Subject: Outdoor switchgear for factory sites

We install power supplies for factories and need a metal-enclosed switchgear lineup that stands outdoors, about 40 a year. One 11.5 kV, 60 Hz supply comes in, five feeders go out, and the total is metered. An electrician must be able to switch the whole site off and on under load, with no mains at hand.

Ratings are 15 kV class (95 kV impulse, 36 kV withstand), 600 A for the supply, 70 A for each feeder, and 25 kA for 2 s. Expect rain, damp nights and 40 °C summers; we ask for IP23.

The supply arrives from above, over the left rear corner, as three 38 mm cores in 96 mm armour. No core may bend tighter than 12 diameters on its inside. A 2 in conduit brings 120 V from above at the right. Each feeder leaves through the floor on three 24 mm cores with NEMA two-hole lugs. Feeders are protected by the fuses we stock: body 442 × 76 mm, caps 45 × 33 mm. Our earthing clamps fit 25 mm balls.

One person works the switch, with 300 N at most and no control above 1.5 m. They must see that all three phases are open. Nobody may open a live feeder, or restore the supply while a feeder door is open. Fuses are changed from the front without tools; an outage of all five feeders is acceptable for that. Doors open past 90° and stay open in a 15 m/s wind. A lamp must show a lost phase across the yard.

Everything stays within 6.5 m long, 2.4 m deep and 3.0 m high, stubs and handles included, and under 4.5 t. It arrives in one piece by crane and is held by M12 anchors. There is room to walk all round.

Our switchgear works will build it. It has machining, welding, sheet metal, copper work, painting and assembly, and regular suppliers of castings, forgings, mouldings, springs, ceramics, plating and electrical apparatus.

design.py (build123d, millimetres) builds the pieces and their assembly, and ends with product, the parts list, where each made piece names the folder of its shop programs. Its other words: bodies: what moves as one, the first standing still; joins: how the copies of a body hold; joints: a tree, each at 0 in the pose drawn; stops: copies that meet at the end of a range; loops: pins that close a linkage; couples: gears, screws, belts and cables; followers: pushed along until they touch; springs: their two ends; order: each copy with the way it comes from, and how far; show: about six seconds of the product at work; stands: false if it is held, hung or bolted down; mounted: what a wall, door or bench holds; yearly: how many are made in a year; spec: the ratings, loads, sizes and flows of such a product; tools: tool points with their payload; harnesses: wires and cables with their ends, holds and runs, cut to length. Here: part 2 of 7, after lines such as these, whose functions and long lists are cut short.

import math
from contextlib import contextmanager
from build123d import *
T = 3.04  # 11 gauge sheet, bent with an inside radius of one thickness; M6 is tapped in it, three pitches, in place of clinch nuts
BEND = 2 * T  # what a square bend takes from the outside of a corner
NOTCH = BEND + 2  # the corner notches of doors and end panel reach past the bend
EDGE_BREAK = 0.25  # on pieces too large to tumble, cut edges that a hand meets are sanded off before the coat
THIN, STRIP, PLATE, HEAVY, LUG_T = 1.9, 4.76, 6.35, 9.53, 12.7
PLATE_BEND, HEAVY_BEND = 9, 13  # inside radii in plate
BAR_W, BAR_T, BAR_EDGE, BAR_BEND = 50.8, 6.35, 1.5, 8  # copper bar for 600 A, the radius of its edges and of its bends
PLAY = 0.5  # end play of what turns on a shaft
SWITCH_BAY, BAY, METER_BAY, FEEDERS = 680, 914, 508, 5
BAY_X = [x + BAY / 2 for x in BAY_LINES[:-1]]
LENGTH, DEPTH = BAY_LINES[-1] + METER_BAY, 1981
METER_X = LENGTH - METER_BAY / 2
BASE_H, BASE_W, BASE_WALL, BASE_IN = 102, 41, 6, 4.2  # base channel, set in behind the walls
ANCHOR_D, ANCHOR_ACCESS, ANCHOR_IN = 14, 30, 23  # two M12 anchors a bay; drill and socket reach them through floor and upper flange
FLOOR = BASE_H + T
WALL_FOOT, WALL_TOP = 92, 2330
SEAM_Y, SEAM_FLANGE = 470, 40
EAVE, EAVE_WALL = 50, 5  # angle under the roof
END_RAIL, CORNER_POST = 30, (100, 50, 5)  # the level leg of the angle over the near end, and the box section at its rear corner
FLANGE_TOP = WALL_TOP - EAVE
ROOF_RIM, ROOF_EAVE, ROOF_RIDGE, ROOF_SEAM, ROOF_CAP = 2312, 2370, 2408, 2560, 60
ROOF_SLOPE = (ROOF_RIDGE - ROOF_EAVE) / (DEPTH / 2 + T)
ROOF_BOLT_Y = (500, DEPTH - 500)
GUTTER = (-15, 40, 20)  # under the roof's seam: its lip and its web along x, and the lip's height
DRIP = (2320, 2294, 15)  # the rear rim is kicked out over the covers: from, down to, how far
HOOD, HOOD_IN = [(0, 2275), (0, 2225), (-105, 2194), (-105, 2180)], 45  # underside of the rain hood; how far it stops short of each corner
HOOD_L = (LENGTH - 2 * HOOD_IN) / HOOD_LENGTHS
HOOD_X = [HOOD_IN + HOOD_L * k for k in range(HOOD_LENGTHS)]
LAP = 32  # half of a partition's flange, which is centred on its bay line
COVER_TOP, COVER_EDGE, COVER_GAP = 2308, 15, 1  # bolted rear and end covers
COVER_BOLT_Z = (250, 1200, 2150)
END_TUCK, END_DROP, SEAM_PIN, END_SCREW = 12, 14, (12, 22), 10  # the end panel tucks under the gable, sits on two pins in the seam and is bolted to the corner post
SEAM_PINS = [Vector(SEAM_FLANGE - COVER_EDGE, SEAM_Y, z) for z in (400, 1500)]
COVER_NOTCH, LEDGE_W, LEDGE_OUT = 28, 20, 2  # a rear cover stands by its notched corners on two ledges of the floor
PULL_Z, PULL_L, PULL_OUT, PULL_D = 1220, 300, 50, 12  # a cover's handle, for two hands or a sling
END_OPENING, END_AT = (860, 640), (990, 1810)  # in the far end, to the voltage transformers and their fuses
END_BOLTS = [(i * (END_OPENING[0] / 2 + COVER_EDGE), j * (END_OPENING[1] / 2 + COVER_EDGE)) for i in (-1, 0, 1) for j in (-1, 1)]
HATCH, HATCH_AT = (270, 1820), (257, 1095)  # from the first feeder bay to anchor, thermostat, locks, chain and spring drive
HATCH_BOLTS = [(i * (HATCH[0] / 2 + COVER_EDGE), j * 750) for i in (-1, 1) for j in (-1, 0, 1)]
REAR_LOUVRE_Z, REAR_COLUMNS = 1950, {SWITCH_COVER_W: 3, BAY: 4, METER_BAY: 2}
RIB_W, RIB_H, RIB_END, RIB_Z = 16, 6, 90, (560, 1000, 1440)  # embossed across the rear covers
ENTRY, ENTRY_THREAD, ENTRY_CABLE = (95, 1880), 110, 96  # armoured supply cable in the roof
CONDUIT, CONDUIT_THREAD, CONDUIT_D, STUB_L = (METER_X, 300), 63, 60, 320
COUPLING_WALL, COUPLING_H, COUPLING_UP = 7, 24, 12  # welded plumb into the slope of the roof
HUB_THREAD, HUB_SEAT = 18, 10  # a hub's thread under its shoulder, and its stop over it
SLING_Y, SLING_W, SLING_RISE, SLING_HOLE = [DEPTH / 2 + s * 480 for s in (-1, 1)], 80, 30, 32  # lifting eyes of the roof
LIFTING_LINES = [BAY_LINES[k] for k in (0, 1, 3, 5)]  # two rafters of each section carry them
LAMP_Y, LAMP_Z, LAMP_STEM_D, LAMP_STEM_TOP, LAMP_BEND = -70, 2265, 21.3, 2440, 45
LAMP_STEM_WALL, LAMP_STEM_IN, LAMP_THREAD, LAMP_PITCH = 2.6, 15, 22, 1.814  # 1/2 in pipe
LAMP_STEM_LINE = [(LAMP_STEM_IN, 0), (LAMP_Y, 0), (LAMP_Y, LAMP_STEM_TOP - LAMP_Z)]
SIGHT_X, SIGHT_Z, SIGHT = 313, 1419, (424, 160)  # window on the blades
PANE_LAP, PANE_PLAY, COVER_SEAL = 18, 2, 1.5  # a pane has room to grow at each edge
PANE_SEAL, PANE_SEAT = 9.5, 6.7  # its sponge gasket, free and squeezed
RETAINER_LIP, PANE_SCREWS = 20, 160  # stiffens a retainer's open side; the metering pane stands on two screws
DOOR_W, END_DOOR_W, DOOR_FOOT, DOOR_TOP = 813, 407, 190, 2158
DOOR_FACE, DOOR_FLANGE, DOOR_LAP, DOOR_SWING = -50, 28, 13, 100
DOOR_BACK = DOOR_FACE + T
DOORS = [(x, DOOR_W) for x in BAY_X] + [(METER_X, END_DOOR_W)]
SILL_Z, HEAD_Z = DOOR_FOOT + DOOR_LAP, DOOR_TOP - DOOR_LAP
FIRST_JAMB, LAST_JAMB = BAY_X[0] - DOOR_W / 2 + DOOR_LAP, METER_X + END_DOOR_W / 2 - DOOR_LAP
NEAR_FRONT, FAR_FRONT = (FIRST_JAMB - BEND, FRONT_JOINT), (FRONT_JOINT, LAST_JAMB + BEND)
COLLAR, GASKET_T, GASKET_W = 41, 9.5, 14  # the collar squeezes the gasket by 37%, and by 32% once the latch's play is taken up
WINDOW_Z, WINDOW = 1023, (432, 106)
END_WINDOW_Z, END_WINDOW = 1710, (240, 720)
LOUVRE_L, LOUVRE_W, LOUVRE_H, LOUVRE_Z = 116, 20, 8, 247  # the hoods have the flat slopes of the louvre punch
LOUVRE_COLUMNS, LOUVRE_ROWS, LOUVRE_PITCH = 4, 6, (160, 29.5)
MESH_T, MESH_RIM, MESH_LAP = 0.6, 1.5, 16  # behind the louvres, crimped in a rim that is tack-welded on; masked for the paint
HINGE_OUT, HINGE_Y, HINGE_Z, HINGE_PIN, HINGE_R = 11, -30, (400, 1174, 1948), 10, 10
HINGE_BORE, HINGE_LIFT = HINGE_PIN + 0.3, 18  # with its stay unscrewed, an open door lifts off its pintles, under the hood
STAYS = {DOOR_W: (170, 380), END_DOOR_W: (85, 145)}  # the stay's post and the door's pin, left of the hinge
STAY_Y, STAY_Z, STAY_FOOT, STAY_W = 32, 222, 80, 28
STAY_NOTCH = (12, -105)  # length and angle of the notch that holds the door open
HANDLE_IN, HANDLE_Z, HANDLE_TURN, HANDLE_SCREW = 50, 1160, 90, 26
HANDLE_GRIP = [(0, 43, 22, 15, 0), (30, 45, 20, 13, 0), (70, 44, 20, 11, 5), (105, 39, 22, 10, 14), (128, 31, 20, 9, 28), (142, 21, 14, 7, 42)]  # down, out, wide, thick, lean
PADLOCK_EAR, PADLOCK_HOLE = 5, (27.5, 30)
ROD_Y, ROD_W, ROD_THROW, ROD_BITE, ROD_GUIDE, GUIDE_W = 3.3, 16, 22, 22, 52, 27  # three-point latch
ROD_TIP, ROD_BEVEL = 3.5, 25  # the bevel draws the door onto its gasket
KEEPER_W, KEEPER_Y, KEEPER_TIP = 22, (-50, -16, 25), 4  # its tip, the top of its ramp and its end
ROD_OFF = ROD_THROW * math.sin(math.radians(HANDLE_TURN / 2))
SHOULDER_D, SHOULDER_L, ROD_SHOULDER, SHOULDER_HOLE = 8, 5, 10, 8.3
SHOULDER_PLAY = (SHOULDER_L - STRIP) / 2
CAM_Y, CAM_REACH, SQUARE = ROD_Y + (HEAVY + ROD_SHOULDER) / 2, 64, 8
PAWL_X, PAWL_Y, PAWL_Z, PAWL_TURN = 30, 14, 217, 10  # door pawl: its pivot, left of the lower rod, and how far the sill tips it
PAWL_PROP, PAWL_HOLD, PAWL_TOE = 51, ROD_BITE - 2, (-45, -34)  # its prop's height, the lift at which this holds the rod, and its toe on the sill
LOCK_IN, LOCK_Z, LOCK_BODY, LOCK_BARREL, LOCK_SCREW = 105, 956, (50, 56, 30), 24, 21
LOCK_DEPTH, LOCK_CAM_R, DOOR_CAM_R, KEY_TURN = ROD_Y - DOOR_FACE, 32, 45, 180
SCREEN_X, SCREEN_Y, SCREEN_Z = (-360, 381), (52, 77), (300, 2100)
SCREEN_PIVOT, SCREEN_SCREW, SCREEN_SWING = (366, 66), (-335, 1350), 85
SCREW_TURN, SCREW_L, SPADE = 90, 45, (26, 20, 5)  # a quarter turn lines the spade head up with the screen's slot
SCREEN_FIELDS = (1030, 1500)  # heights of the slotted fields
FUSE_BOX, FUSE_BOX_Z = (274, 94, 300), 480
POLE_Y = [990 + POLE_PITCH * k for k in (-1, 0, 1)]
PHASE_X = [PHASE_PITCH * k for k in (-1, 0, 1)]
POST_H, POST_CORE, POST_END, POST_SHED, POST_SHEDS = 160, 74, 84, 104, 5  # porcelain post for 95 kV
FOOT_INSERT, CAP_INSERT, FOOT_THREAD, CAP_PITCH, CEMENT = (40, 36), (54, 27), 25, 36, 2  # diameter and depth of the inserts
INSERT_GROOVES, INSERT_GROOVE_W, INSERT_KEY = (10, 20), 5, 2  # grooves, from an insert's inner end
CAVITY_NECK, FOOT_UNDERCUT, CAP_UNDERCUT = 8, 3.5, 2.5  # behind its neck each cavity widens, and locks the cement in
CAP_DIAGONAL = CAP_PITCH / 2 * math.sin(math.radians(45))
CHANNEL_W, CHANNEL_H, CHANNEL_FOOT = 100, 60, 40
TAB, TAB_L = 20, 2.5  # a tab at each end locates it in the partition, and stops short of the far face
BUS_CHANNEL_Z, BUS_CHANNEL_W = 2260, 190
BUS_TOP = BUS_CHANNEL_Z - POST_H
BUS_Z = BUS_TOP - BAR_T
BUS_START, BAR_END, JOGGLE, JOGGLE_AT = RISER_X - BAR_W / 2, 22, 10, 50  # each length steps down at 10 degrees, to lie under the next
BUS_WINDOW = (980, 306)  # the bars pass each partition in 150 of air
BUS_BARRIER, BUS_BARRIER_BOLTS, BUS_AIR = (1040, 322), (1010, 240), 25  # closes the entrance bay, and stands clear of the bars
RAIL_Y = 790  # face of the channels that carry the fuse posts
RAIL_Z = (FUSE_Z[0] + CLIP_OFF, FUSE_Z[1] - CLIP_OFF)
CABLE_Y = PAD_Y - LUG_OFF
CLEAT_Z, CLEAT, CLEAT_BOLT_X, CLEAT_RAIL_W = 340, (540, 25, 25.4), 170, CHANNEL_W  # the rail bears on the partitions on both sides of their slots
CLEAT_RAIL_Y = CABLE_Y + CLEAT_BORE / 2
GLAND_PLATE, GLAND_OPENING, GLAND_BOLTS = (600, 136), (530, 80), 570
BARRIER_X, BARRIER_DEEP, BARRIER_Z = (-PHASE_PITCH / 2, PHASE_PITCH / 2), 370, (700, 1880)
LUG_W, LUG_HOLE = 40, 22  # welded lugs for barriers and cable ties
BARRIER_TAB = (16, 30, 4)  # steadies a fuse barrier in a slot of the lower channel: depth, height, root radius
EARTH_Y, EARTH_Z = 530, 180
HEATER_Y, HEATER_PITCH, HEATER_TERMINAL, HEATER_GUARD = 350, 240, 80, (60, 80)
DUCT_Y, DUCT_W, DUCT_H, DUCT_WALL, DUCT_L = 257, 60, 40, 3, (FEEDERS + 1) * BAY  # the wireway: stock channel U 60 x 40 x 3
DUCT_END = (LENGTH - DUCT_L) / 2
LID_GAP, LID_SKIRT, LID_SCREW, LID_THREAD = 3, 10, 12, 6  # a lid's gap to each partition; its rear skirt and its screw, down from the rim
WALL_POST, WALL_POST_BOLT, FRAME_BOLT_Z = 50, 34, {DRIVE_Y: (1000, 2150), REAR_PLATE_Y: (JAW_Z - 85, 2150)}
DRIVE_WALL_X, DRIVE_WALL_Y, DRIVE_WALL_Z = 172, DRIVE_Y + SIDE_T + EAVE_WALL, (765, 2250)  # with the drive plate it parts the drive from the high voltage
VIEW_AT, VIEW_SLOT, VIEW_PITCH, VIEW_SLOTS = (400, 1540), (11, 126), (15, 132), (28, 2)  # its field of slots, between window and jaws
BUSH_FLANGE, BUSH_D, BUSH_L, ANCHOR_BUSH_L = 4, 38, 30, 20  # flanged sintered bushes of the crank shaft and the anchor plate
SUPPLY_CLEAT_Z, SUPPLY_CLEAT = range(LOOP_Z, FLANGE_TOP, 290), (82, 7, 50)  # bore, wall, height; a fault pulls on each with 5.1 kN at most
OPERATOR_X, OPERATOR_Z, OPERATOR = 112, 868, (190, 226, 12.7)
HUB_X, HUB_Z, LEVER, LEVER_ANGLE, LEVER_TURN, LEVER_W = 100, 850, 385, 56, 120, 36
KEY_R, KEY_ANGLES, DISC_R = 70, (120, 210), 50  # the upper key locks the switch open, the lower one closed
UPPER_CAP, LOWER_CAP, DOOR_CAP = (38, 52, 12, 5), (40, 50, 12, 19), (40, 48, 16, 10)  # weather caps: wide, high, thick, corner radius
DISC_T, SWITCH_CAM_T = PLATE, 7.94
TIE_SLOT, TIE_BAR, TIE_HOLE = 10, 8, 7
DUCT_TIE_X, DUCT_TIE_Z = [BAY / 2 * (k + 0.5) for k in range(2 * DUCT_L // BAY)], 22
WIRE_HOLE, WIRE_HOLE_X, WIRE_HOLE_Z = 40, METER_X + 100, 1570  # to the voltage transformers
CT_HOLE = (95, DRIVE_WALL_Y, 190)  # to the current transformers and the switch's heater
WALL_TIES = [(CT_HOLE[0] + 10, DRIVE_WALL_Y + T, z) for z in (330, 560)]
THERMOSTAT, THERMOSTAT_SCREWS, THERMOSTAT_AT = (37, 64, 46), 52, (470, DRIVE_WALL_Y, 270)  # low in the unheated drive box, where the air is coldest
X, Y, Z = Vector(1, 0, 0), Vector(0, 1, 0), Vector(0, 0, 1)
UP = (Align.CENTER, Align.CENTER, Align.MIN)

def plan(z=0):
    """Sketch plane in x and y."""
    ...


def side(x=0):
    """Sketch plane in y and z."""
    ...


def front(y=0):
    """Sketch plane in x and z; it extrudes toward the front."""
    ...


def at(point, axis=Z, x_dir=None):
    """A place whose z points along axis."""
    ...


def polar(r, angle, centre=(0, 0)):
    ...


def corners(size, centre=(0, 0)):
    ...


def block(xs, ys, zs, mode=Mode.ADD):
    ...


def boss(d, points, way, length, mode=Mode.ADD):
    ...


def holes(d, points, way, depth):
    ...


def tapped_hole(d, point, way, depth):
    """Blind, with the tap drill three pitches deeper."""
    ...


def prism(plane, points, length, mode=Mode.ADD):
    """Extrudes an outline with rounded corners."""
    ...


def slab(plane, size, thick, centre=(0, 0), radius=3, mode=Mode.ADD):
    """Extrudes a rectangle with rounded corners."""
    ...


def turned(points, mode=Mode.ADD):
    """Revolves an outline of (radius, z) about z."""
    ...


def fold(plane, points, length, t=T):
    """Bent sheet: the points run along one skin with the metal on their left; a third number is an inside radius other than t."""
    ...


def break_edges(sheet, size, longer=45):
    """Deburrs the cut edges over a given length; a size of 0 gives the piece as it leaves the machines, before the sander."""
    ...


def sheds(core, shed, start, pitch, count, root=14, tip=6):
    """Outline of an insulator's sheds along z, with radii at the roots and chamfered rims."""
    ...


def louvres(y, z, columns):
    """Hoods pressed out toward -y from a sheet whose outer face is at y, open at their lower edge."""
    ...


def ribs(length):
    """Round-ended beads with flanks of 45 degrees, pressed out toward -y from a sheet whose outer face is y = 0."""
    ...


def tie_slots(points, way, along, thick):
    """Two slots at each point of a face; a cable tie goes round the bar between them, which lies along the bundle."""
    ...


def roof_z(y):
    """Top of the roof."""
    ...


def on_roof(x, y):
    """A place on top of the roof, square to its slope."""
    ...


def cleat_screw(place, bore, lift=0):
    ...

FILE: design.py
def make_floor(left, right, heater=None, cover=0, cables=False, link=None, edge=EDGE_BREAK):
    """Floor sheet of a bay, about the bay's middle; cover is the width of the rear cover that stands on its ledges, and gives access to the rear anchor."""
    inset = COVER_NOTCH - LEDGE_W / 2
    with BuildPart() as floor:
        slab(plan(), (left + right, DEPTH - 2 * T), T, ((right - left) / 2, DEPTH / 2), 4)
        holes(ANCHOR_ACCESS + 3, [(0, y, 0) for y in (BASE_IN + ANCHOR_IN, DEPTH - BASE_IN - ANCHOR_IN)[:2 if cover else 1]], Z, T)
        if heater:
            holes(6, heater_screws(heater), Z, T)
        for x in (right - cover + inset, right - inset) if cover else ():
            slab(plan(), (LEDGE_W, LEDGE_W), T, (x, DEPTH + LEDGE_OUT - LEDGE_W / 2), 2)
        if cables:
            slab(plan(), GLAND_OPENING, T, (0, CABLE_Y), 10, Mode.SUBTRACT)
            holes(6, [(s * GLAND_BOLTS / 2, CABLE_Y, 0) for s in (-1, 1)], Z, T)
        if link:
            slab(plan(), (BAR_W + 3, BAR_T + 3), T, (link, EARTH_Y + BAR_T / 2), 1.5, Mode.SUBTRACT)
        break_edges(floor, edge)
    return floor.part


def heater_screws(place, lift=0):
    return [(place * Pos(s * HEATER_PITCH / 2, 0, lift)).position for s in (-1, 1)]


def make_wireway():
    """Lies on its back, about its near end; a cable tie goes through each pair of holes."""
    half = DUCT_W / 2
    with BuildPart() as duct:
        block((0, DUCT_L), (-half, half), (0, DUCT_H))
        block((0, DUCT_L), (DUCT_WALL - half, half - DUCT_WALL), (DUCT_WALL, DUCT_H), Mode.SUBTRACT)
        holes(TIE_HOLE, [(x, half, DUCT_TIE_Z + s * (TIE_BAR + TIE_HOLE) / 2) for x in DUCT_TIE_X for s in (-1, 1)], -Y, DUCT_WALL)
        holes(LID_THREAD, [(x - DUCT_END, -half, DUCT_H - LID_SCREW) for x in BAY_X], Y, DUCT_WALL)
    return duct.part


def make_wireway_lid():
    """Closes the wireway across a feeder bay, about the bay's middle; the heater's leads leave by its notch."""
    half, start = DUCT_W / 2, LAP + LID_GAP - BAY / 2
    with BuildPart() as lid:
        fold(side(start), [(-half, -2 * LID_SCREW), (-half, THIN), (half + PLAY, THIN), (half + PLAY, THIN - LID_SKIRT)], BAY - T - 2 * LID_GAP, THIN)
        slab(plan(-LID_SKIRT), (50, DUCT_W), 2 * LID_SKIRT, (HEATER_TERMINAL, half), 10, Mode.SUBTRACT)
        holes(7, [(0, -half, -LID_SCREW)], -Y, THIN)
    return lid.part


# ================================================================ walls
def make_partition(hatch=False):
    """Wall between two bays, about its bay line."""
    web = LAP - T
    with BuildPart() as wall:
        fold(plan(FLOOR), [(-LAP, T), (LAP, T), (LAP, DEPTH - T), (-LAP, DEPTH - T)], FLANGE_TOP - FLOOR)
        fold(front(DEPTH - EAVE - T), [(LAP, FLANGE_TOP), (LAP, WALL_TOP), (-LAP, WALL_TOP)], DEPTH - 2 * (EAVE + T))
        middle = (POLE_Y[1], BUS_Z + BAR_T / 2)
        slab(side(web), BUS_WINDOW, T, middle, 20, Mode.SUBTRACT)
        holes(6, [(web, *p) for p in corners(BUS_BARRIER_BOLTS, middle)], X, T)
        slab(side(web), (BAR_T + 6, BAR_W + 6), T, (EARTH_Y - BAR_T / 2, EARTH_Z), 2, Mode.SUBTRACT)
        slab(side(web), (DUCT_W + 4, 2 * DUCT_H + 4), T, (DUCT_Y, FLOOR), 2, Mode.SUBTRACT)
        upright = [at((web, RAIL_Y + T / 2, z + s * TAB), X, Z) for z in RAIL_Z for s in (-1, 1)]
        heavy = [at((web, y + HEAVY / 2, z), X, Z) for y, z in ((SCREEN_Y[1], SCREEN_SCREW[1]), *((CLEAT_RAIL_Y, CLEAT_Z + s * TAB) for s in (-1, 1)))]
        level = [at((web, y + s * TAB, BUS_CHANNEL_Z + STRIP / 2), X) for y in POLE_Y for s in (-1, 1)]
        for tabs, t in ((upright, T), (level, STRIP), (heavy, HEAVY)):
            with Locations(*tabs):
                Box(TAB + 0.4, t + 0.4, T, align=UP, mode=Mode.SUBTRACT)
        holes(6, [(s * COVER_EDGE, DEPTH - T, z) for s in (-1, 1) for z in COVER_BOLT_Z], -Y, T)
        holes(12.5, [(0, y, WALL_TOP) for y in ROOF_BOLT_Y], -Z, T)
        if hatch:
            slab(side(web), HATCH, T, HATCH_AT, 20, Mode.SUBTRACT)
            holes(6, [(web, HATCH_AT[0] + u, HATCH_AT[1] + v) for u, v in HATCH_BOLTS], X, T)
    return wall.part


def make_drive_hatch():
    with BuildPart() as hatch:
        slab(plan(), [v + 4 * COVER_EDGE for v in HATCH], T, radius=10)
        holes(7, [(*p, 0) for p in HATCH_BOLTS], Z, T)
    return hatch.part


def make_drive_wall():
    """Earthed steel between the hatch and what stays live; it reaches under the drive plate to the wall post."""
    (x, y), (low, top), web = (DRIVE_WALL_X, DRIVE_WALL_Y), DRIVE_WALL_Z, SWITCH_BAY + LAP - T
    with BuildPart() as wall:
        fold(plan(FLOOR), [(x + BEND, y), (web, y), (web, y + LAP)], top - FLOOR)
        fold(plan(low + BEND), [(x, y + LAP), (x, y), (x + 2 * BEND, y)], top - low - BEND)
        block((4 * T, x + BEND), (y, y + T), (FLOOR, low))
        with Locations(at((VIEW_AT[0], y, VIEW_AT[1]), Y)), GridLocations(*VIEW_PITCH, *VIEW_SLOTS):
            Box(*VIEW_SLOT, T, align=UP, mode=Mode.SUBTRACT)
        holes(WIRE_HOLE, [CT_HOLE], Y, T)
        holes(5, [Vector(THERMOSTAT_AT) + X * s * THERMOSTAT_SCREWS / 2 for s in (-1, 1)], Y, T)
        tie_slots(WALL_TIES, -Y, Z, T)
    return wall.part


def bay_ends():
    """The faces of a feeder bay's two partitions, from its middle."""
    return {s: LAP - T / 2 + s * (BAY - T) / 2 for s in (-1, 1)}


def bay_channel(width, t):
    """Spans a feeder bay and takes a post at each phase; its face is z = 0, x = 0 is the bay's middle. Four feet lead a fault's twist into the partitions."""
    ends, half, short = bay_ends(), width / 2, 3 * t
    fold(side(ends[-1] + short), [(half, -CHANNEL_H), (half, 0), (-half, 0), (-half, -CHANNEL_H)], BAY - T - 2 * short, t)
    for s, rim in ends.items():
        block((rim - s * short, rim + s * TAB_L), (s * TAB / 2, s * 1.5 * TAB), (-t, 0))
        for hand in (-1, 1):
            foot = [(rim - s * t, hand * (half + CHANNEL_FOOT)), (rim - s * t, hand * half), (rim - s * 4 * t, hand * half)]
            fold(plan(-CHANNEL_H), foot[::s * hand], CHANNEL_H - 4 * t, t)
    holes(13.5, [(x, 0, 0) for x in PHASE_X], -Z, t)


def make_support_channel():
    _, high, root = BARRIER_TAB
    with BuildPart() as rail:
        bay_channel(CHANNEL_W, T)
        with Locations(*((x, 0, -T) for x in BARRIER_X)):
            Box(STRIP + 0.6, high + 2 * root + 1, T, align=UP, mode=Mode.SUBTRACT)
    return rail.part


def make_cleat_rail():
    """A flat bar across a feeder bay, tapped for the cleat; its face is z = 0."""
    ends = bay_ends()
    with BuildPart() as rail:
        block((ends[-1], ends[1]), (-CLEAT_RAIL_W / 2, CLEAT_RAIL_W / 2), (-HEAVY, 0))
        for s, rim in ends.items():
            block((rim, rim + s * TAB_L), (s * TAB / 2, s * 1.5 * TAB), (-HEAVY, 0))
        holes(10, [(s * CLEAT_BOLT_X, 0, 0) for s in (-1, 1)], -Z, HEAVY)
    return rail.part


def make_bus_channel():
    with BuildPart() as rail:
        bay_channel(BUS_CHANNEL_W, STRIP)
    return rail.part


def make_angle(length, legs=(EAVE, EAVE), wall=EAVE_WALL, bolts=()):
    """Rolled angle along z, its legs along x and y."""
    with BuildPart() as angle:
        prism(plan(), [(0, 0), (legs[0], 0), (legs[0], wall), (wall, wall), (wall, legs[1]), (0, legs[1])], length)
        if bolts:
            holes(11, [(WALL_POST_BOLT - T, 0, z) for z in bolts], Y, wall)
    return angle.part


def make_wall_post():
    """Drilled for either plate of the switch."""
    return make_angle(FLANGE_TOP - FLOOR, (WALL_POST, WALL_POST), bolts=sorted({z - FLOOR for pair in FRAME_BOLT_Z.values() for z in pair}))


def make_corner_post():
    """Carries the roof's corner and the supply's cleats, and takes the screws of end panel and rear cover."""
    (wide, deep, wall), cover = CORNER_POST, SEAM_FLANGE + COVER_EDGE
    middle = (T + wide / 2, DEPTH - T - deep / 2)
    with BuildPart() as post:
        slab(plan(FLOOR), (wide, deep), FLANGE_TOP - FLOOR, middle, 1.5 * wall)
        slab(plan(FLOOR), (wide - 2 * wall, deep - 2 * wall), FLANGE_TOP - FLOOR, middle, wall / 2, Mode.SUBTRACT)
        for d, x in ((END_SCREW, SEAM_FLANGE / 2 + T), (6, cover)):
            holes(d, [(x, DEPTH - T, z) for z in COVER_BOLT_Z], -Y, wall)
        holes(10, [cleat_screw(place, SUPPLY_CLEAT[0]) for place in POST_CLEATS], Y, wall)
    return post.part


def jamb(x, hand):
    """A collar flange beside a door opening; hand is 1 if the opening lies toward +x."""
    points = [(x - hand * 3 * T, 0), (x - hand * T, 0), (x - hand * T, -COLLAR)]
    fold(plan(SILL_Z + BEND), points[::hand], HEAD_Z - SILL_Z - 2 * BEND)  # the bend reliefs are drawn open; the corner welds fill them
    block((x, x - hand * T), (-COLLAR, -BEND), (SILL_Z, HEAD_Z))


def operator_bolts():
    return corners((OPERATOR[0] - 26, OPERATOR[1] - 22), (OPERATOR_X, OPERATOR_Z))


def key_locks():
    return [polar(KEY_R, angle, (HUB_X, HUB_Z)) for angle in KEY_ANGLES]


def lock_holes(spots, y, depth):
    holes(LOCK_BARREL + 1, [(x, y, z) for x, z in spots], Y, depth)
    holes(6.6, [(x, y, z + s * LOCK_SCREW) for x, z in spots for s in (-1, 1)], Y, depth)


def make_switch_bay_front(edge=EDGE_BREAK):
    """The entrance bay's front, wrapped round the near corner."""
    with BuildPart() as panel:
        fold(plan(WALL_FOOT), [(0, SEAM_Y - BEND), (0, 0), (FIRST_JAMB - BEND, 0)], WALL_TOP - WALL_FOOT)
        fold(plan(FLOOR), [(SEAM_FLANGE, SEAM_Y), (0, SEAM_Y), (0, SEAM_Y - 2 * BEND)], WALL_TOP - FLOOR)
        jamb(FIRST_JAMB, 1)
        slab(front(T), SIGHT, T, (SIGHT_X, SIGHT_Z), 2, Mode.SUBTRACT)
        holes(BUSH_D + 2, [(HUB_X, 0, HUB_Z)], Y, T)
        holes(SEAM_PIN[0] + 0.2, SEAM_PINS, -Y, T)
        holes(6.6, [(x, 0, z) for x, z in operator_bolts()], Y, T)
        lock_holes(key_locks(), 0, T)
        break_edges(panel, edge)
    return panel.part


def make_end_panel(edge=EDGE_BREAK):
    """The cover of the switch's room. With its three screws out it slides back off the seam's pins, and sinks from under the gable."""
    rear, top, low, high = DEPTH - NOTCH, ROOF_RIM + END_TUCK, FLOOR + END_DROP + 1, FLANGE_TOP - 1
    back = DEPTH - SEAM_PIN[1] - 2
    with BuildPart() as panel:
        block((0, T), (SEAM_Y + NOTCH, rear), (WALL_FOOT, high + T))
        block((0, T), (SEAM_Y, back), (high + T, top))
        block((0, T), (SEAM_Y, rear), (WALL_FOOT, low - T))
        fold(plan(low), [(0, SEAM_Y + 2 * BEND), (0, SEAM_Y), (SEAM_FLANGE, SEAM_Y)], high - low)
        fold(plan(low), [(SEAM_FLANGE - COVER_GAP, DEPTH), (0, DEPTH), (0, rear - BEND)], high - low)  # lies on the corner post
        break_edges(panel, edge, 4)
        holes(SEAM_PIN[0] + 1, SEAM_PINS, Y, T)
        holes(END_SCREW + 2.5, [(SEAM_FLANGE / 2 + T, DEPTH - T, z) for z in COVER_BOLT_Z], Y, T)
        holes(14, [(SEAM_FLANGE / 2 + T, y, high - EAVE) for y in (SEAM_Y, DEPTH - T)], Y, T)  # for a sling's shackles
    return panel.part


def make_seam_pin():
    """Its head is welded on at z = 0, behind the seam's flange."""
    r, top = SEAM_PIN[0] / 2, SEAM_PIN[1] + T
    with BuildPart() as pin:
        turned([(0, -2), (2 * r, -2), (2 * r, 0), (r, 0), (r, top - 1), (r - 1, top), (0, top)])
    return pin.part


def make_far_corner_panel(edge=EDGE_BREAK):
    """About the far front corner."""
    with BuildPart() as panel:
        fold(plan(WALL_FOOT), [(LAST_JAMB - LENGTH + BEND, 0), (0, 0), (0, SEAM_Y)], WALL_TOP - WALL_FOOT)
        jamb(LAST_JAMB - LENGTH, -1)
        break_edges(panel, edge)
    return panel.part


def make_far_end_panel(edge=EDGE_BREAK):
    """About the far front corner. The gable laps it, and a flange stiffens its top."""
    top = (SEAM_Y + LAP + 2, DEPTH - EAVE - BEND)
    with BuildPart() as panel:
        block((-T, 0), (SEAM_Y, DEPTH - T - BEND), (WALL_FOOT, WALL_TOP - BEND))
        fold(plan(FLOOR), [(0, DEPTH - 3 * BEND), (0, DEPTH - T), (-SEAM_FLANGE, DEPTH - T)], FLANGE_TOP - FLOOR)
        fold(front(top[1]), [(0, WALL_TOP - 2 * BEND), (0, WALL_TOP), (-SEAM_FLANGE, WALL_TOP)], top[1] - top[0])
        slab(side(-T), END_OPENING, T, END_AT, 20, Mode.SUBTRACT)
        holes(6, [(0, END_AT[0] + u, END_AT[1] + v) for u, v in END_BOLTS], -X, T)
        break_edges(panel, edge)
    return panel.part


def make_end_cover(thick=T, gasket=False, edge=EDGE_BREAK):
    with BuildPart() as cover:
        slab(plan(), [v + 4 * COVER_EDGE for v in END_OPENING], thick, radius=10)
        holes(8.5, [(*p, 0) for p in END_BOLTS], Z, thick)
        if gasket:
            slab(plan(), END_OPENING, thick, radius=20, mode=Mode.SUBTRACT)
        break_edges(cover, edge)
    return cover.part


def make_mullion():
    half = (BAY - DOOR_W) / 2 + DOOR_LAP
    with BuildPart() as mullion:
        block((BEND - half, half - BEND), (0, T), (SILL_Z - BEND, HEAD_Z + BEND))
        jamb(half, 1)
        jamb(-half, -1)
    return mullion.part


def collars(span, section):
    """A flange along each door opening within the span."""
    for x, width in DOORS:
        if span[0] < x < span[1]:
            fold(side(x - width / 2 + DOOR_LAP - T), section, width - 2 * (DOOR_LAP - T))


def make_sill(span=NEAR_FRONT, edge=EDGE_BREAK):
    with BuildPart() as sill:
        block(span, (0, T), (WALL_FOOT, SILL_Z - BEND))
        collars(span, [(-COLLAR, SILL_Z - T), (0, SILL_Z - T), (0, SILL_Z - 2 * BEND)])
        break_edges(sill, edge)
    return sill.part


def make_far_sill(edge=EDGE_BREAK):
    return make_sill(FAR_FRONT, edge)


def make_header(span=NEAR_FRONT):
    with BuildPart() as header:
        block(span, (0, T), (HEAD_Z + BEND, WALL_TOP))
        collars(span, [(0, HEAD_Z + 2 * BEND), (0, HEAD_Z + T), (-COLLAR, HEAD_Z + T)])
        if METER_X < span[1]:
            holes(LAMP_STEM_D + 0.4, [(METER_X, 0, LAMP_Z)], Y, T)
    return header.part


def make_far_header():
    return make_header(FAR_FRONT)


def make_rain_hood(stem=None, edge=EDGE_BREAK):
    """One length, about its near end; a notch at x = stem clears the weld of the lamp's stem."""
    with BuildPart() as hood:
        fold(side(), HOOD[::-1], HOOD_L)
        if stem:
            with BuildSketch(front()):
                SlotCenterPoint((stem, HOOD[0][1]), (stem, LAMP_Z), LAMP_STEM_D + 10)
            extrude(amount=T, mode=Mode.SUBTRACT)
        break_edges(hood, edge)
    return hood.part


def make_far_rain_hood(edge=EDGE_BREAK):
    return make_rain_hood(METER_X - HOOD_X[-1], edge)


def rear_bolts(width):
    return [(s * (width / 2 - COVER_EDGE), 0, z) for s in (-1, 1) for z in COVER_BOLT_Z]


def make_cover(width, edge, bolted=True):
    """Rear cover, its outer face on y = 0."""
    half = width / 2 - COVER_GAP
    with BuildPart() as cover:
        block((-half, half), (0, T), (WALL_FOOT, COVER_TOP))
        if bolted:
            holes(8.5, rear_bolts(width), Y, T)
            for s in (-1, 1):
                block((s * half, s * (half - COVER_NOTCH)), (0, T), (WALL_FOOT, FLOOR), Mode.SUBTRACT)
        ribs(width - 2 * RIB_END)
        louvres(0, REAR_LOUVRE_Z, REAR_COLUMNS[width])
        break_edges(cover, edge, 10)
    return cover.part


def make_cover_handle():
    half = PULL_L / 2
    with BuildPart() as pull:
        with BuildLine(Plane.XZ) as path:
            FilletPolyline((-half, 0), (-half, PULL_OUT), (half, PULL_OUT), (half, 0), radius=2 * PULL_D)
        with BuildSketch(), Locations((-half, 0)):
            Circle(PULL_D / 2)
        sweep(path=path.line)
    return pull.part


# ================================================================ roof
ROOF_LINE = [(DEPTH + T, ROOF_RIM), (DEPTH + T, ROOF_EAVE), (DEPTH / 2, ROOF_RIDGE), (-T, ROOF_EAVE), (-T, ROOF_RIM)]


def make_roof(span, rear, entry=None, thread=0, edge=EDGE_BREAK):
    """One slope of a roof section; the two touch by their lower edges at the ridge, where they are butt-welded."""
    top = DEPTH / 2 + T * ROOF_SLOPE * (1 if rear else -1)
    joint, drip = (top, roof_z(top)), [(DEPTH + T + DRIP[2], DRIP[1]), (DEPTH + T, DRIP[0])]
    eyes = [on_roof(x + LAP - T / 2, SLING_Y[rear]) for x in LIFTING_LINES if span[0] < x < span[1]]
    with BuildPart() as roof:
        fold(side(span[0]), [*drip, ROOF_LINE[1], joint] if rear else [joint, *ROOF_LINE[3:]], span[1] - span[0])
        with Locations(*eyes):  # seal-welded round the eyes
            Box(T + 0.6, SLING_W + 1, 4 * T, mode=Mode.SUBTRACT)
        if entry:
            with Locations(on_roof(*entry)):
                Hole(thread / 2 + COUPLING_WALL + 0.2, 2 * T)
        break_edges(roof, edge)
    return roof.part


def make_gable(edge=EDGE_BREAK):
    with BuildPart() as gable:
        prism(side(), [(*p, BEND) if p[1] == ROOF_EAVE else p for p in ROOF_LINE], T)
        break_edges(gable, edge)
    return gable.part


def make_roof_cap(edge=EDGE_BREAK):
    with BuildPart() as cap:
        fold(side(-ROOF_CAP / 2), [(y, roof_z(y)) for y in (BEND, DEPTH / 2, DEPTH - BEND)], ROOF_CAP, THIN)
        break_edges(cap, edge, 10)
    return cap.part


def rafter_web(x, ends):
    """From a rafter's foot up to the roof."""
    under = T * math.hypot(1, ROOF_SLOPE)
    prism(side(x - T), [(y, WALL_TOP + 2 * BEND) for y in ends] + [(y, roof_z(y) - under) for y in (ends[1], DEPTH / 2, ends[0])], T)


def make_seam_gutter():
    """Carries the far section's edge on the eave angles, and leads what passes the cap to the eaves; about the seam."""
    (lip, web, high), ends = GUTTER, (T, DEPTH - T)
    with BuildPart() as gutter:
        fold(front(ends[1]), [(lip, WALL_TOP + high), (lip, WALL_TOP), (web, WALL_TOP), (web, WALL_TOP + 2 * BEND)], ends[1] - ends[0])
        rafter_web(web, ends)
    return gutter.part


def make_rafter(eyes=(), edge=EDGE_BREAK):
    """Its eyes stand through slots in the roof."""
    ends = (EAVE + BEND, DEPTH - EAVE - BEND)
    with BuildPart() as rafter:
        fold(front(ends[1]), [(-LAP, WALL_TOP), (LAP, WALL_TOP), (LAP, WALL_TOP + 2 * BEND)], ends[1] - ends[0])
        rafter_web(LAP, ends)
        holes(12.5, [(0, y, WALL_TOP) for y in ROOF_BOLT_Y], Z, T)
        for y in eyes:
            r, middle, root = SLING_W / 2, roof_z(y) + SLING_RISE, WALL_TOP + 2 * BEND
            prism(side(LAP - T), [(y - r, root), (y + r, root), (y + r, middle + r, r), (y - r, middle + r, r)], T)
            holes(SLING_HOLE, [(LAP - T, y, middle)], X, T)
        break_edges(rafter, edge, 10)
    return rafter.part


def make_roof_coupling(thread):
    return make_tube(thread + 2 * COUPLING_WALL, COUPLING_WALL, COUPLING_H)


def make_roof_hub(thread, bore, outside, height):
    """Rain-tight hub with a compression nut; its shoulder lies on z = 0."""
    r = outside / 2
    with BuildPart() as hub:
        turned([(bore / 2 - 6, -HUB_THREAD), (thread / 2, -HUB_THREAD), (thread / 2, 0), (r, 0), (r, 0.45 * height), (r - 6, 0.5 * height), (r - 6, 0.6 * height),
                (r, 0.65 * height), (r, 0.9 * height), (r - 6, height), (bore / 2, height), (bore / 2, HUB_SEAT), (bore / 2 - 6, HUB_SEAT)])
    return hub.part


def make_lock_ring(thread):
    with BuildPart() as ring:
        with BuildSketch():
            RegularPolygon(thread / 2 + 7, 8, major_radius=False)
            Circle(thread / 2, mode=Mode.SUBTRACT)
        extrude(amount=6)
    return ring.part


def make_cable_armour():
    """Interlocked armour of the supply cable, as far as it belongs to the lineup."""
    r, pitch = ENTRY_CABLE / 2, 18
    with BuildPart() as armour:
        ribs = [p for z in range(5 * pitch, STUB_L - 10, pitch) for p in ((r, z), (r - 4, z + 3), (r - 4, z + 6), (r, z + 9))]
        turned([(r - 5, 0), (r, 0), *ribs, (r, STUB_L), (r - 5, STUB_L)])
    return armour.part


def make_tube(outside, wall, length):
    with BuildPart() as tube:
        Cylinder(outside / 2, length, align=UP)
        Cylinder(outside / 2 - wall, length, align=UP, mode=Mode.SUBTRACT)
    return tube.part


def make_lamp_stem():
    with BuildPart() as stem:
        with BuildLine(Plane.YZ) as path:
            FilletPolyline(*LAMP_STEM_LINE, radius=LAMP_BEND)
        with BuildSketch(front(LAMP_STEM_IN)):
            Circle(LAMP_STEM_D / 2)
            Circle(LAMP_STEM_D / 2 - LAMP_STEM_WALL, mode=Mode.SUBTRACT)
        sweep(path=path.line)
    return stem.part


def make_stem_bush():
    """Keeps the wires off the pipe's cut end, which is z = 0."""
    r = LAMP_STEM_D / 2 - LAMP_STEM_WALL
    with BuildPart() as bush:
        turned([(r - 1.2, -10), (r, -10), (r, 0), (LAMP_STEM_D / 2, 0), (LAMP_STEM_D / 2, 3), (r - 1.2, 3, 2)])
    return bush.part


def make_lamp_base():
    with BuildPart() as base:  # screws onto the stem, whose end is z = 0
        turned([(LAMP_STEM_D / 2, -20), (17, -20), (17, 10), (24, 22), (24, 46), (20, 46), (20, 56), (0, 56), (0, 0), (LAMP_STEM_D / 2, 0)])
    return base.part


def make_lamp_globe():
    with BuildPart() as globe:
        turned([(20, 46), (24, 46), (24, 56), (36, 56, 4), (36, 162, 14), (0, 162), (0, 159), (33, 159, 11), (33, 59), (20, 59)])
    return globe.part


# ================================================================ doors
def door_pan(width):
    """A pan with four flanges, about the door's middle, with the holes of its handle."""
    half, rim = width / 2, DOOR_FACE + DOOR_FLANGE
    fold(plan(DOOR_FOOT + NOTCH), [(-half, rim), (-half, DOOR_FACE), (half, DOOR_FACE), (half, rim)], DOOR_TOP - DOOR_FOOT - 2 * NOTCH)
    fold(side(NOTCH - half), [(rim, DOOR_TOP), (DOOR_FACE, DOOR_TOP), (DOOR_FACE, DOOR_FOOT), (rim, DOOR_FOOT)], width - 2 * NOTCH)
    holes(20.5, [(HANDLE_IN - half, DOOR_FACE, HANDLE_Z)], Y, T)
    holes(6.6, [(HANDLE_IN - half, DOOR_FACE, HANDLE_Z + s * HANDLE_SCREW) for s in (-1, 1)], Y, T)


def make_feeder_door(edge=EDGE_BREAK):
    with BuildPart() as door:
        door_pan(DOOR_W)
        slab(front(DOOR_BACK), WINDOW, T, (0, WINDOW_Z), 2, Mode.SUBTRACT)
        lock_holes([(LOCK_IN - DOOR_W / 2, LOCK_Z)], DOOR_FACE, T)
        louvres(DOOR_FACE, LOUVRE_Z, LOUVRE_COLUMNS)
        break_edges(door, edge, 10)
    return door.part


def make_metering_door(edge=EDGE_BREAK):
    with BuildPart() as door:
        door_pan(END_DOOR_W)
        slab(front(DOOR_BACK), END_WINDOW, T, (0, END_WINDOW_Z), 2, Mode.SUBTRACT)
        break_edges(door, edge, 10)
    return door.part


def make_plate(size, thick, radius=4, edge=0):
    """Signs and panes."""
    with BuildPart() as plate:
        slab(plan(), size, thick, radius=radius)
        break_edges(plate, edge)
    return plate.part


def make_pane(window):
    return make_plate([v + 2 * PANE_LAP for v in window], STRIP)


def make_pane_gasket(window):
    return make_seal([v + 4 for v in window], PANE_LAP - 2, PANE_SEAL)


def pane_edges(window):
    """Half the width and height of a pane's pocket."""
    return [v / 2 + PANE_LAP + PANE_PLAY for v in window]


def pane_screws(window):
    return [(s * PANE_SCREWS / 2, pane_edges(window)[1] + PLAY, PANE_SEAT + STRIP + T) for s in (-1, 1)]


def make_retainer(window, t=THIN, screws=()):
    """A frame behind a pane, welded to the sheet at z = 0 by three bent edges. The pane slides in past the lip at +y."""
    (u, v), back = pane_edges(window), PANE_SEAT + STRIP + t
    lip = v + RETAINER_LIP / 2 + 2 * t
    with BuildPart() as frame:
        fold(front(v), [(u + t, 0), (u + t, back), (-u - t, back), (-u - t, 0)], 2 * v - t, t)
        fold(side(t - u), [(lip, back + RETAINER_LIP), (lip, back), (-v - t, back), (-v - t, 0)], 2 * (u - t), t)
        slab(plan(), window, back, radius=2, mode=Mode.SUBTRACT)
        if screws:
            holes(5, screws, -Z, t)
    return frame.part


def make_mesh(columns):
    """Backs a field of louvres whose foot is z = 0."""
    size = ((columns - 1) * LOUVRE_PITCH[0] + LOUVRE_L, (LOUVRE_ROWS - 1) * LOUVRE_PITCH[1] + LOUVRE_W)
    with BuildPart() as mesh:
        slab(front(MESH_RIM), [v + 2 * MESH_LAP for v in size], MESH_RIM, (0, size[1] / 2))
        slab(front(MESH_RIM), size, MESH_RIM - MESH_T, (0, size[1] / 2), mode=Mode.SUBTRACT)
    return mesh.part


def make_seal(inside, width, thick):
    with BuildPart() as seal:
        slab(plan(), [v + 2 * width for v in inside], thick, radius=4)
        slab(plan(), inside, thick, radius=2, mode=Mode.SUBTRACT)
    return seal.part


def make_door_gasket(width):
    inset = BEND + 0.5 + GASKET_W
    return make_seal((width - 2 * inset, DOOR_TOP - DOOR_FOOT - 2 * inset), GASKET_W, GASKET_T)


def hinge_lug(reach):
    """Its welded foot lies at x = reach."""
    prism(plan(), [(reach, -HINGE_R), (reach, HINGE_R), (-HINGE_R, HINGE_R, HINGE_R), (-HINGE_R, -HINGE_R, HINGE_R)], LUG_T)


def make_door_hinge_lug():
    with BuildPart() as lug:
        hinge_lug(HINGE_OUT)
        holes(HINGE_BORE, [(0, 0, 0)], Z, LUG_T)
    return lug.part


def make_hinge_pintle():
    r, top = HINGE_PIN / 2, LUG_T + HINGE_LIFT - 1
    with BuildPart() as pintle:
        hinge_lug(-HINGE_Y)
        turned([(0, LUG_T), (r, LUG_T), (r, top - 3), (r - 1.5, top), (0, top)])
    return pintle.part


def make_lug(reach, thread, width=LUG_W, foot=LUG_W, tab=False, t=PLATE, more=()):
    """A welded lug with a tapped hole, and more along x; its foot lies at x = reach."""
    with BuildPart() as lug:
        prism(plan(), [(reach, -foot / 2), (reach, foot / 2), (-14, width / 2, 6), (-14, -width / 2, 6)], t)
        if tab:
            block((reach, reach + TAB_L), (-TAB / 2, TAB / 2), (0, t))
        holes(thread, [(x, 0, 0) for x in (0, *more)], Z, t)
    return lug.part

def make_post(d, length, thread=0):
    """A round post, welded at z = 0 and tapped at its top."""
    with BuildPart() as post:
        Cylinder(d / 2, length, align=UP)
        chamfer(post.edges().sort_by(Axis.Z)[-1], 0.5)
        if thread:
            tapped_hole(thread, (0, 0, length), -Z, 2 * thread)
    return post.part


def make_stay_post():
    """A gusset between floor and sill, with its top folded over for the stay's screw."""
    top, web, half = STAY_Z - SHOULDER_PLAY - FLOOR, 32, 14
    neck = top - PLATE - PLATE_BEND - 4
    with BuildPart() as post:
        fold(front(half), [(web, neck), (web, top, PLATE_BEND), (-half, top)], 2 * half, PLATE)
        prism(side(web - PLATE), [(T - STAY_Y, 0), (STAY_FOOT, 0), (STAY_FOOT, 12, 6), (half, neck), (-half, neck), (T - STAY_Y, SILL_Z - BEND - FLOOR)], PLATE)
        holes(6, [(0, 0, top)], -Z, PLATE)
    return post.part


def stay_reach(width):
    """From the stay's post to the door's pin when the door is wide open."""
    post, pin = (Vector(-u, STAY_Y - HINGE_Y) for u in STAYS[width])
    return (pin.rotate(Axis.Z, DOOR_SWING) - post).length


def slot(start, end):
    """Guides a shoulder screw whose middle runs along x from start to end, and stops it there."""
    with Locations(((start + end) / 2, 0)):
        SlotOverall(abs(end - start) + SHOULDER_D, SHOULDER_HOLE, mode=Mode.SUBTRACT)


def make_door_stay(width):
    """Pushed aside at the end of its slot, it holds the door open: the notch leans back, so that the door's own push keeps the pin in it."""
    (post, pin), reach, (notch, lean) = STAYS[width], stay_reach(width), STAY_NOTCH
    mouth = (reach - (SHOULDER_HOLE - SHOULDER_D) / 2, 0)
    with BuildPart() as stay:
        with BuildSketch():
            SlotCenterPoint((reach / 2, 0), (0, 0), STAY_W)
            SlotCenterPoint(polar(notch / 2, lean, (reach, 0)), (reach, 0), STAY_W)
            Circle(SHOULDER_HOLE / 2, mode=Mode.SUBTRACT)
            slot(pin - post - 4, reach)
            SlotCenterPoint(polar(notch / 2, lean, mouth), mouth, SHOULDER_HOLE, mode=Mode.SUBTRACT)
        extrude(amount=PLATE)
    return stay.part


def make_latch_cam():
    """Its tongue is the middle latch; its two holes carry the rods."""
    pins = [(-ROD_OFF, ROD_OFF), (ROD_OFF, -ROD_OFF)]
    with BuildPart() as cam:
        with BuildSketch():
            Circle(ROD_THROW + 9)
            SlotCenterPoint((6 - CAM_REACH / 2, 0), (0, 0), 24)
            Rectangle(SQUARE + 0.2, SQUARE + 0.2, mode=Mode.SUBTRACT)
            with Locations(*pins):
                Circle(3, mode=Mode.SUBTRACT)
        extrude(amount=PLATE)
    return cam.part


def make_latch_keeper():
    """The tongue climbs its ramp from -y, and so draws the door onto its gasket."""
    tip, crest, heel = KEEPER_Y
    with BuildPart() as keeper:
        prism(side(-KEEPER_W / 2), [(tip, 0), (heel, 0), (heel, HEAVY), (crest, HEAVY), (tip, KEEPER_TIP)], KEEPER_W)
    return keeper.part


def make_latch_rod(length, locked=False):
    """Runs along x from its eye. The lower one has a hook under the key's cam, square to its travel, so that a forced handle can't wedge it aside, and a lug for the pawl."""
    r, hook, reach = ROD_W / 2, HANDLE_Z - ROD_OFF - LOCK_Z + DOOR_CAM_R + 1, LOCK_IN - HANDLE_IN - ROD_OFF + 8
    lug = HANDLE_Z - ROD_OFF - PAWL_Z - PAWL_PROP + PAWL_HOLD
    with BuildPart() as rod:
        with BuildSketch():
            SlotCenterPoint(((length - r) / 2, 0), (0, 0), ROD_W)
            Circle(SHOULDER_HOLE / 2, mode=Mode.SUBTRACT)
        extrude(amount=HEAVY)
        if locked:
            prism(plan(), [(hook, 0), (hook + 80, 0), (hook + 12, reach, 6), (hook, reach, 2)], HEAVY)
            prism(plan(), [(lug, 0), (lug - 24, 0), (lug - 12, -PAWL_X - 8, 4), (lug, -PAWL_X - 8, 1)], HEAVY)
        prism(front(r), [(length, ROD_TIP), (length, HEAVY), (length - (HEAVY - ROD_TIP) / math.tan(math.radians(ROD_BEVEL)), HEAVY)], ROD_W, Mode.SUBTRACT)
    return rod.part


def make_rod_guide(pawl=False):
    """Stands on the door's back; the rod slides through its window, close behind the tip. A cheek, bent down, carries the pawl."""
    r, top, cheek = GUIDE_W / 2, ROD_Y + HEAVY + 7, 10
    pivot = PAWL_Z - (SILL_Z - ROD_BITE + ROD_GUIDE - STRIP / 2)
    with BuildPart() as guide:
        prism(plan(), [(-r, DOOR_BACK), (r, DOOR_BACK), (r, top, 5), (-r, top, 5)], STRIP)
        if pawl:
            fold(front(PAWL_Y + cheek), [(r, STRIP), (-PAWL_X, STRIP), (-PAWL_X, pivot - cheek)], 2 * cheek, STRIP)
            holes(6, [(-PAWL_X, PAWL_Y, pivot)], X, STRIP)
        block((-ROD_W / 2 - PLAY, ROD_W / 2 + PLAY), (ROD_Y - PLAY, ROD_Y + HEAVY + PLAY / 2), (0, STRIP), Mode.SUBTRACT)
    return guide.part


def make_door_pawl():
    """About its pivot, x toward the rear, as it hangs on an open door: its weight lies on the door's back, and its prop stands under the lifted rod's lug.

    So the handle can't be turned back, nor the key freed, until the sill lifts the toe of the shut door's pawl.
    """
    toe = [tuple(Vector(u, SILL_Z - PAWL_Z).rotate(Axis.Z, PAWL_TURN))[:2] for u in PAWL_TOE]
    back = DOOR_BACK - PAWL_Y
    with BuildPart() as pawl:
        prism(plan(), [(4, PAWL_PROP, 3), (-8, PAWL_PROP, 0.5), (-3, 18, 4), (-18, 18, 4), (-24, 48, 4), (back, 48, 4), (back, 30, 8), (*toe[0], 3), (*toe[1], 20), (10, -9, 8)], STRIP)
        holes(SHOULDER_HOLE, [(0, 0, 0)], Z, STRIP)
    return pawl.part


def make_lock_cam():
    """Points along x when the door is locked; its end is struck about the key, so that the rod's push doesn't turn it."""
    with BuildPart() as cam:
        with BuildSketch():
            SlotCenterPoint((DOOR_CAM_R / 2, 0), (0, 0), 24)
            Circle(DOOR_CAM_R, mode=Mode.INTERSECT)
            Rectangle(SQUARE + 0.2, SQUARE + 0.2, mode=Mode.SUBTRACT)
        extrude(amount=STRIP)
    return cam.part


def make_switch_lock_cam():
    """It enters locking disc and proving yoke at once, and is turned on its square, so that the key stands upright."""
    with BuildPart() as cam:
        with BuildSketch():
            Circle(LOCK_CAM_R)
            Polygon((-6, 0), polar(2 * LOCK_CAM_R, -42), polar(2 * LOCK_CAM_R, 42), align=None, mode=Mode.INTERSECT)
            Circle(11)
            Rectangle(SQUARE + 0.2, SQUARE + 0.2, -(KEY_ANGLES[0] % 90), mode=Mode.SUBTRACT)
        extrude(amount=SWITCH_CAM_T)
    return cam.part


def square_end(z, cam):
    """The end of a spindle below z: a square for the cam, tapped M5."""
    block((-SQUARE / 2, SQUARE / 2), (-SQUARE / 2, SQUARE / 2), (z, z - cam + 0.3))
    holes(5, [(0, 0, z - cam)], Z, 14)


def padlock_ear(x, root):
    """A shackle goes through the ears of base and handle when the door is latched."""
    prism(side(x), [root, (38, root[1]), (38, 40, 10), (root[0], 40, 3)], PADLOCK_EAR)
    holes(9, [(x, *PADLOCK_HOLE)], X, PADLOCK_EAR)


def make_handle_base():
    with BuildPart() as base:
        slab(plan(), (36, 80), 12, radius=16)
        fillet(base.edges().group_by(Axis.Z)[-1], 4)
        boss(30, [(0, 0, 0)], Z, 20)
        boss(20, [(0, 0, 0)], -Z, CAM_Y - DOOR_FACE - 14)
        padlock_ear(PLAY / 2, (17, 8))
        holes(14.2, [(0, 0, 20)], -Z, 80)
        holes(6, [(0, s * HANDLE_SCREW, 0) for s in (-1, 1)], Z, 10.5)
    return base.part


def make_door_handle():
    with BuildPart() as handle:
        for down, out, wide, thick, lean in HANDLE_GRIP:
            with BuildSketch(Plane((0, -down, out), X, -Y.rotate(Axis.X, lean))):
                RectangleRounded(wide, thick, 0.45 * thick)
        loft()
        turned([(0, DOOR_FACE - CAM_Y), (7, DOOR_FACE - CAM_Y), (7, 20.2), (14, 20.2), (14, 53, 7), (0, 53)])
        padlock_ear(-PADLOCK_EAR - PLAY / 2, (8, 21))
        square_end(DOOR_FACE - CAM_Y, PLATE)
    return handle.part


def lock_barrel(top, reach=LOCK_DEPTH):
    """The barrel behind a lock's seat, the bore for its plug, and its two tapped holes."""
    boss(LOCK_BARREL, [(0, 0, 0)], -Z, reach - 0.3)
    holes(14.2, [(0, 0, top)], -Z, top + reach)
    holes(6, [(0, s * LOCK_SCREW, 0) for s in (-1, 1)], Z, 14)


def make_lock_body():
    with BuildPart() as body:
        slab(plan(), LOCK_BODY[:2], LOCK_BODY[2], radius=5)
        chamfer(body.edges().group_by(Axis.Z)[-1], 1.5)
        lock_barrel(LOCK_BODY[2])
    return body.part


def make_key_plug(cam, face=LOCK_BODY[2], cap=DOOR_CAP, reach=LOCK_DEPTH):
    top, (*size, thick, corner) = face + 0.2, cap
    with BuildPart() as plug:
        slab(plan(top), size, thick, radius=corner)  # weather cap over the keyway
        fillet(plug.edges().group_by(Axis.Z)[-1], 3)
        slab(side(-2), (28, 20), 4, (0, top + thick), 6)
        boss(14, [(0, 0, top)], -Z, top + reach)
        square_end(-reach, cam)
    return plug.part


def make_spare_fuse_box():
    """Pocket for three spare fuses; the door is its fourth wall, on y = 0."""
    w, d, h = FUSE_BOX
    with BuildPart() as box:
        fold(plan(2 * THIN), [(w / 2, 0), (w / 2, d), (-w / 2, d), (-w / 2, 0)], h, THIN)
        fold(side(2 * THIN - w / 2), [(0, 0), (d, 0), (d, 4 * THIN)], w - 4 * THIN, THIN)
    return box.part


def swing_pan(xs, zs, pivot, screw, spine=SCREEN_Y[1]):
    """A pan behind a door, with its pivots' holes and its thumb screw's slot; the flange on the pivots' side reaches to y = spine."""
    (x0, x1), (y0, y1), (z0, z1) = xs, SCREEN_Y, zs
    fold(plan(z0 + 2 * THIN), [(x0, y1), (x0, y0), (x1, y0), (x1, spine)], z1 - z0 - 4 * THIN, THIN)
    fold(side(x0 + 2 * THIN), [(y1, z1), (y0, z1), (y0, z0), (y1, z0)], x1 - x0 - 4 * THIN, THIN)
    holes(SHOULDER_HOLE, [(pivot, SCREEN_PIVOT[1], z0)], Z, z1 - z0)
    slab(front(y0 + THIN), (SPADE[0] + 8, 10), THIN, (screw, SCREEN_SCREW[1]), 5, Mode.SUBTRACT)


def make_screen():
    with BuildPart() as screen:
        swing_pan(SCREEN_X, SCREEN_Z, SCREEN_PIVOT[0], SCREEN_SCREW[0])
        with Locations(*(at((0, SCREEN_Y[0], z), Y) for z in SCREEN_FIELDS)), GridLocations(24, 104, 24, 2):
            Box(10, 94, THIN, align=UP, mode=Mode.SUBTRACT)
    return screen.part


def make_thumb_screw():
    wide, high, thick = SPADE
    with BuildPart() as screw:
        turned([(0, -SCREW_L), (3.2, -SCREW_L), (4, 0.8 - SCREW_L), (4, 4), (0, 4)])
        prism(side(-thick / 2), [(-wide / 2, 0, 1), (wide / 2, 0, 1), (wide / 2, high, 10), (-wide / 2, high, 10)], thick)
    return screw.part


# ================================================================ posts, bus and feeders
def cavity(insert, undercut):
    """Outline of a cavity from its mouth to its floor, as (radius, depth); its wall is sanded for the cement."""
    r, deep = insert[0] / 2 + CEMENT, insert[1]
    return [(r, CAVITY_NECK), (r + undercut, CAVITY_NECK + undercut / 2, 2), (r + undercut, deep, 4), (0, deep)]


def make_post_insulator():
    """Glazed porcelain with an undercut cavity for a cemented insert at each end. It stands on its rim; the cap's insert is 1 proud, set to height in a jig."""
    pitch, top = 24, POST_H - 1
    first = (POST_H - pitch * (POST_SHEDS - 1)) / 2
    foot, cap = cavity(FOOT_INSERT, FOOT_UNDERCUT), [(r, POST_H - z, *radius) for r, z, *radius in cavity(CAP_INSERT, CAP_UNDERCUT)]
    with BuildPart() as post:
        turned([*foot[::-1], (foot[0][0], 0), (POST_END / 2 - 2, 0), (POST_END / 2, 2), (POST_END / 2, 14), (POST_CORE / 2, 19, 3),
                *sheds(POST_CORE, POST_SHED, first, pitch, POST_SHEDS),
                (POST_CORE / 2, POST_H - 19, 3), (POST_END / 2, POST_H - 14), (POST_END / 2, top - 2), (POST_END / 2 - 2, top), (cap[0][0], top), *cap])
    return post.part


def insert_grooves(deep):
    return [(deep - z, deep - z + INSERT_GROOVE_W) for z in INSERT_GROOVES[::-1]]


def insert_body(d, deep):
    """Its face is z = 0; in the cement its grooves hold it against a pull, and its knurl against turning."""
    r = d / 2
    grooves = [p for low, high in insert_grooves(deep) for p in ((r, low), (r - INSERT_KEY, low), (r - INSERT_KEY, high), (r, high))]
    turned([(0, 0), (r - 0.8, 0), (r, 0.8), *grooves, (r, deep), (0, deep)])


def make_foot_insert():
    with BuildPart() as insert:
        insert_body(*FOOT_INSERT)
        tapped_hole(12, (0, 0, 0), Z, FOOT_THREAD)
    return insert.part


def make_cap_insert():
    with BuildPart() as insert:
        insert_body(*CAP_INSERT)
        holes(10, [(s * CAP_PITCH / 2, 0, 0) for s in (-1, 1)], Z, CAP_INSERT[1])
    return insert.part


def tap_holes(x, y, z):
    """Two bolts on the diagonal of a crossing of bars."""
    return [(x + s * CAP_DIAGONAL, y + s * CAP_DIAGONAL, z) for s in (-1, 1)]


def bus_line(start):
    """Centre line of a length of bus, about the post at which it ends."""
    high, low = BUS_TOP - BAR_T / 2, BUS_Z - BAR_T / 2
    return [(start, high), (-JOGGLE_AT - BAR_T / math.tan(math.radians(JOGGLE)), high), (-JOGGLE_AT, low), (BAR_W / 2, low)]
